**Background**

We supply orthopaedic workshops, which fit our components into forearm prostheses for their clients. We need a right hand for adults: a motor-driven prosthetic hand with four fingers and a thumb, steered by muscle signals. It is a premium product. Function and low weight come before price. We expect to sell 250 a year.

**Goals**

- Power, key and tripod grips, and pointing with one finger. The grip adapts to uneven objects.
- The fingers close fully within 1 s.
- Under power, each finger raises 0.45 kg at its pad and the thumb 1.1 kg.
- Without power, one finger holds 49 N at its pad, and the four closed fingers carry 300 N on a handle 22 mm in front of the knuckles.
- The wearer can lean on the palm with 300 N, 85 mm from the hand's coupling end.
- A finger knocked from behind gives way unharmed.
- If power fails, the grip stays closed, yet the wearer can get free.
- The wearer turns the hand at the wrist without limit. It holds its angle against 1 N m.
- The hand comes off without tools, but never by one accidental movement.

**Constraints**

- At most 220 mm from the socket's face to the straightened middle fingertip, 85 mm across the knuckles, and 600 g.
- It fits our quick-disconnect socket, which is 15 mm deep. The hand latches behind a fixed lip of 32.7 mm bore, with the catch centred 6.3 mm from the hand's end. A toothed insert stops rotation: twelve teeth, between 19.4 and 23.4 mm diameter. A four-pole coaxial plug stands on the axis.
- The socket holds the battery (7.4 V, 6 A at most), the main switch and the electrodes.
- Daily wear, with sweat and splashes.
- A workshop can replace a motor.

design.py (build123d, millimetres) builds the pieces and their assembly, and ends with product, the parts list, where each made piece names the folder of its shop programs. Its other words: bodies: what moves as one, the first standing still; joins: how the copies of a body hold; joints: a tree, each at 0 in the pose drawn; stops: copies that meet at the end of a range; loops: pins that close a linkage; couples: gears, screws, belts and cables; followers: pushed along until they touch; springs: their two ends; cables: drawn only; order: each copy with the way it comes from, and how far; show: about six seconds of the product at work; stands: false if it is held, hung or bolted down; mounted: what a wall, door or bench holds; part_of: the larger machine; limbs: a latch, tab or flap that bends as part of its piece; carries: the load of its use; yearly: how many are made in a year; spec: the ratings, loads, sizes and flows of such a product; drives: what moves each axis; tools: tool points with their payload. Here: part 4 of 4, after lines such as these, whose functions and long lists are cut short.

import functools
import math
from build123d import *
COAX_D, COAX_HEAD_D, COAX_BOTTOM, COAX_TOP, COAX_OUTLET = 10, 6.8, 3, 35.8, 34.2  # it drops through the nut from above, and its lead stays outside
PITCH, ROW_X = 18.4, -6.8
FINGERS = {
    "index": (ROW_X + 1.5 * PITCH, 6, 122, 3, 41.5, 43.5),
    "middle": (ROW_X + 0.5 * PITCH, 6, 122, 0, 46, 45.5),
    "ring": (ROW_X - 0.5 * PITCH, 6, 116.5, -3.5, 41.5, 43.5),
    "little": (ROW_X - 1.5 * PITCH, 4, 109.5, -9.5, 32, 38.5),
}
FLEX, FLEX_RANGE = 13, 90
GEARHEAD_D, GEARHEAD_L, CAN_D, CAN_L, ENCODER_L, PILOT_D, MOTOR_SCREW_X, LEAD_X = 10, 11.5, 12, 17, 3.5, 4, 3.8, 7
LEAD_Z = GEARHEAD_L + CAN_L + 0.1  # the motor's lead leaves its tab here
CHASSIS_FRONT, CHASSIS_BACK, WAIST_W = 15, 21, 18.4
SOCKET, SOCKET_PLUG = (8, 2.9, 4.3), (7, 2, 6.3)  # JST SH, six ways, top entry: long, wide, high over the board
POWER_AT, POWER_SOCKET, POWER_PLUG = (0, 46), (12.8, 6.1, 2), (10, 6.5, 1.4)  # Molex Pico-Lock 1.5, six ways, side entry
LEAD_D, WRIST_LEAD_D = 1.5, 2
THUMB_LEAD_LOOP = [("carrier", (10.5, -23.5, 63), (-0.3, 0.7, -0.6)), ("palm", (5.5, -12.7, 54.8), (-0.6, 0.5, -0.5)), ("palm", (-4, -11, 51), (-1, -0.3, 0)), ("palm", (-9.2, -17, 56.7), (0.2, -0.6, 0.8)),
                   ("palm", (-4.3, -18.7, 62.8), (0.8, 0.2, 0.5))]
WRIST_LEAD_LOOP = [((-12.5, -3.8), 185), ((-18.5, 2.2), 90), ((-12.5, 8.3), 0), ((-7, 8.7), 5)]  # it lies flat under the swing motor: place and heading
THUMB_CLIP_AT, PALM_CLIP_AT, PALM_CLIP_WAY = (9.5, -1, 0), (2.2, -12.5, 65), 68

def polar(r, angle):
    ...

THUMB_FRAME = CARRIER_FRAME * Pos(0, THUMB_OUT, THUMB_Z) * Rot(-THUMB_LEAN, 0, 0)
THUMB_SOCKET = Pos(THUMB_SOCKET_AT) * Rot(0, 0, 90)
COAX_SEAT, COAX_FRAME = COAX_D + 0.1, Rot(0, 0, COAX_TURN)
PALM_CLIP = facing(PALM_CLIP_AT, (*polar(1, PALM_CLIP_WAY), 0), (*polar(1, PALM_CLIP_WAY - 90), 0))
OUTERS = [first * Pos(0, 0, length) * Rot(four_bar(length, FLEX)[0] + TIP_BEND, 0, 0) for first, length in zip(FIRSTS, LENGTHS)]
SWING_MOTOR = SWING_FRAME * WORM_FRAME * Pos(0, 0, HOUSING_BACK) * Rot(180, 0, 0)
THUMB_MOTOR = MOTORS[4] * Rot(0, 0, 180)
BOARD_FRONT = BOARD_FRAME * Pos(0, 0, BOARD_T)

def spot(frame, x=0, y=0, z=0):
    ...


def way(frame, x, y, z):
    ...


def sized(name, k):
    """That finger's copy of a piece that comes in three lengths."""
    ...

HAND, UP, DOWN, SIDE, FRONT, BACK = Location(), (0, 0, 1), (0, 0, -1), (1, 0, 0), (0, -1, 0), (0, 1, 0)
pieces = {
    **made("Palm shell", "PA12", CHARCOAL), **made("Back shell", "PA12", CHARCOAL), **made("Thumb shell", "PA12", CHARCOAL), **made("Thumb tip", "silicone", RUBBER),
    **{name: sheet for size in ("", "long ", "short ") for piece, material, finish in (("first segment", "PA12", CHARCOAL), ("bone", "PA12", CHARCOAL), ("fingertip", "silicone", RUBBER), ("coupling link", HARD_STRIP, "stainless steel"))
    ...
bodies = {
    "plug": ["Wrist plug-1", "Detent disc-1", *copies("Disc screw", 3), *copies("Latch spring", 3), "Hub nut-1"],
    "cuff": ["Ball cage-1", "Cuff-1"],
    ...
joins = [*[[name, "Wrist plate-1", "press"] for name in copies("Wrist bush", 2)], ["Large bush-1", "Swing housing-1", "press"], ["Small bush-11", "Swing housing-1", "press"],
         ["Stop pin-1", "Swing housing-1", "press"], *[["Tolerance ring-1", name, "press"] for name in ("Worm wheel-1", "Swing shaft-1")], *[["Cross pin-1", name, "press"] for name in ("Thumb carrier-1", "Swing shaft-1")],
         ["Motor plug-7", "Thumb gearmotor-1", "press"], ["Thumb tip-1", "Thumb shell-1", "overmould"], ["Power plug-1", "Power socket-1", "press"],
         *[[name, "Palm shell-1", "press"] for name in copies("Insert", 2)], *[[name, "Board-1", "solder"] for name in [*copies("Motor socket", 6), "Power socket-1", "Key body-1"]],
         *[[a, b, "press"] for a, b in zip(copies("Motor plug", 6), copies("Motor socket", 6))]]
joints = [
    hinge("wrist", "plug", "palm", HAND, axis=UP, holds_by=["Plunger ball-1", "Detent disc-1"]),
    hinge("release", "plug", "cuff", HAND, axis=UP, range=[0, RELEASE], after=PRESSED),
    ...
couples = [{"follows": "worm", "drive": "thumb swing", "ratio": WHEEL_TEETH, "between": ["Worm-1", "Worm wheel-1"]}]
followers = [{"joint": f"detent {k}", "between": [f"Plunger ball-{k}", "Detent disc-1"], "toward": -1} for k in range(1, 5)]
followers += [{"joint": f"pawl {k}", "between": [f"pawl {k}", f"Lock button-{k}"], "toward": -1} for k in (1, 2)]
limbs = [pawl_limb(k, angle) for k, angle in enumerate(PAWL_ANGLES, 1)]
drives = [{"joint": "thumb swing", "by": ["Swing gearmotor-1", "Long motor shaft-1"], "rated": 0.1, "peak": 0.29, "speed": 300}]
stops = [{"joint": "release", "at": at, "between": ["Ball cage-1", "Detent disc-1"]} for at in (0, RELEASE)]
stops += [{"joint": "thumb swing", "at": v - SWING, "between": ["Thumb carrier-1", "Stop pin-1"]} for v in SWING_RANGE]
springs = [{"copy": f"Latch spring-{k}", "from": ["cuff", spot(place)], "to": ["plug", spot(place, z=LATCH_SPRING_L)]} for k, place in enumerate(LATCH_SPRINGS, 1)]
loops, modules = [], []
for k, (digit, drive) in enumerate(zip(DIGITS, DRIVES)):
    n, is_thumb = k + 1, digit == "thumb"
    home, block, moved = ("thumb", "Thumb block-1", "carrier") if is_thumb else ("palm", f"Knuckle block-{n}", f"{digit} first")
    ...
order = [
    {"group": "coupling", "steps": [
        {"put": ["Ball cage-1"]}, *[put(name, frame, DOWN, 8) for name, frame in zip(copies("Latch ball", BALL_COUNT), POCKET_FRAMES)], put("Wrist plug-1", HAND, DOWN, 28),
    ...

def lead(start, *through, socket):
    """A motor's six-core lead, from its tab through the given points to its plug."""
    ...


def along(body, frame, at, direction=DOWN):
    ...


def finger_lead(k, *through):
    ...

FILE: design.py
# Supply: the socket's 7.4 V lithium pack and main switch, 6 A at most, enter by the coaxial connector and the wrist lead (J7), with the two electrode signals.
#   The socket's switch cuts all drives.
# VMOT 7.4 V, 2.6 A, and 5.2 A for half a second: behind a slow 3 A fuse and a reverse-polarity FET, to three DRV8411 double bridges, each bridge limited to 1 A.
#   U2 drives index (J1) and middle finger (J2), U3 ring (J3) and little finger (J4), U4 thumb flexion (J5) and thumb swing (J6). The thumb does not swing while the hand grips.
#   Each bridge's shunt goes to an analogue input of U1, which sets the grip's force and cuts a stalled motor. U1 buzzes the swing motor to tell of a new grip or a low pack.
# 3V3, 0.15 A: from a regulator on VMOT, to the controller U1, the six Hall encoders and the grip key, which stands on the board.
# Each motor's lead has six cores: two for the motor, 3V3, ground and the encoder's two channels, which go to U1. The drives lock themselves and have no brakes.
cables = [
    finger_lead(0, along("palm", HAND, (20, 0, 56.5), (-1, 0.4, -0.9))), finger_lead(1), finger_lead(2), finger_lead(3),
    lead(along("thumb", THUMB_MOTOR * THUMB_SOCKET, (0, 0, SOCKET_PLUG[2]), UP), along("thumb", THUMB_FRAME, THUMB_CLIP_AT),
         *[along(body, HAND, *point) for body, *point in THUMB_LEAD_LOOP], along("palm", PALM_CLIP, (0, 0, 0), UP), socket="thumb"),
    lead(along("palm", SWING_MOTOR, (LEAD_X, 0, LEAD_Z)), along("palm", HAND, (-4.5, 0.5, 50), UP), socket="swing"),
    {"d": WRIST_LEAD_D, "finish": "black rubber", "through": [
        along("palm", COAX_FRAME, (COAX_HEAD_D / 2, 0, COAX_OUTLET), SIDE), *[along("palm", HAND, (*at, COAX_OUTLET), (*polar(1, angle), 0)) for at, angle in WRIST_LEAD_LOOP],
        along("palm", BOARD_FRONT, (POWER_AT[0], POWER_AT[1] - POWER_SOCKET[1] / 2 - 2, 1.1), BACK)]},
]


def closed(index, middle, ring, little, flexion, swing):
    return {**{f"{finger} knuckle": angle for finger, angle in zip(FINGERS, (index, middle, ring, little))}, "thumb flexion": flexion, "thumb swing": swing}


FINGER_LOAD, HOOK_LOAD, HOOK_ARM = 49, 300, 22  # held without power: 5 kg on one finger, out to its pad; 30 kg on a handle that lies so far in front of the closed knuckles
PALM_LOAD, PALM_LOAD_Z = 300, 85  # the wearer leans on the palm to rise from a chair
PADS = [spot(frame, 0, -5, FINGERS[finger][5] - 7) for finger, frame in zip(FINGERS, OUTERS)]

product = {
    "name": "Myoelectric prosthetic hand",
    "yearly": 250,
    "part_of": "forearm prosthesis",
    "stands": False,
    "mounted": ["Wrist plug-1"],
    "pieces": pieces,
    "bodies": bodies,
    "joins": joins,
    "joints": joints,
    "stops": stops,
    "loops": loops,
    "couples": couples,
    "followers": followers,
    "limbs": limbs,
    "springs": springs,
    "drives": drives,
    "cables": cables,
    "order": order,
    "tools": [*[{"on": sized("Fingertip", k), "at": pad, "payload_kg": 0.45} for k, pad in enumerate(PADS)],
              {"on": "Thumb tip-1", "at": spot(THUMB_FRAME, 0, -19, 75), "payload_kg": 1.1}],
    "show": [
        {"move": closed(-FLEX, -FLEX, -FLEX, -FLEX, -28, 30), "seconds": 0.7},
        {"move": closed(45, 58, 58, 55, -7, 30), "seconds": 0.9},
        {"move": closed(45, 58, 58, 55, 16.5, 30), "seconds": 0.5},
        {"move": closed(45, 58, 58, 55, -7, 30), "seconds": 0.4},
        {"move": closed(-5, -5, -5, -5, -20, 30), "seconds": 0.7},
        {"move": closed(-5, -5, -5, -5, -20, -48), "seconds": 0.5},
        {"move": closed(26, 27.5, 50, 52, -3, -48), "seconds": 0.8},
        {"move": {"wrist": -60}, "seconds": 0.8},
        {"move": closed(5, 5, 50, 52, -7, 0), "seconds": 0.4},
        {"move": closed(-FLEX, 55, 58, 55, -7, 0), "seconds": 0.6},
        {"move": {**closed(0, 0, 0, 0, 0, 0), "wrist": 0}, "seconds": 0.9},
    ],
    "carries": [{"on": [sized("First segment", 1)], "newtons": FINGER_LOAD, "way": list(BACK)}, {"on": [sized("First segment", k) for k in range(4)], "newtons": HOOK_LOAD, "way": list(UP)}],
    "spec": {"grams": 490, "volts": 7.4,
             "loads": [{"on": "Chassis-1", "newtons": HOOK_LOAD, "way": list(UP), "at": [ROW_X, FINGERS["middle"][1] - HOOK_ARM, FINGERS["ring"][2]]},
                       {"on": "Chassis-1", "newtons": PALM_LOAD, "way": list(BACK), "at": [ROW_X, CHASSIS_FRONT, PALM_LOAD_Z]},
                       {"on": sized("Fingertip", 1), "newtons": FINGER_LOAD, "way": way(OUTERS[1], *BACK), "at": PADS[1]},
                       *[{"joint": f"{finger} knuckle", "newton_metres": HOOK_LOAD / len(FINGERS) * HOOK_ARM / 1000} for finger in FINGERS]]},
}
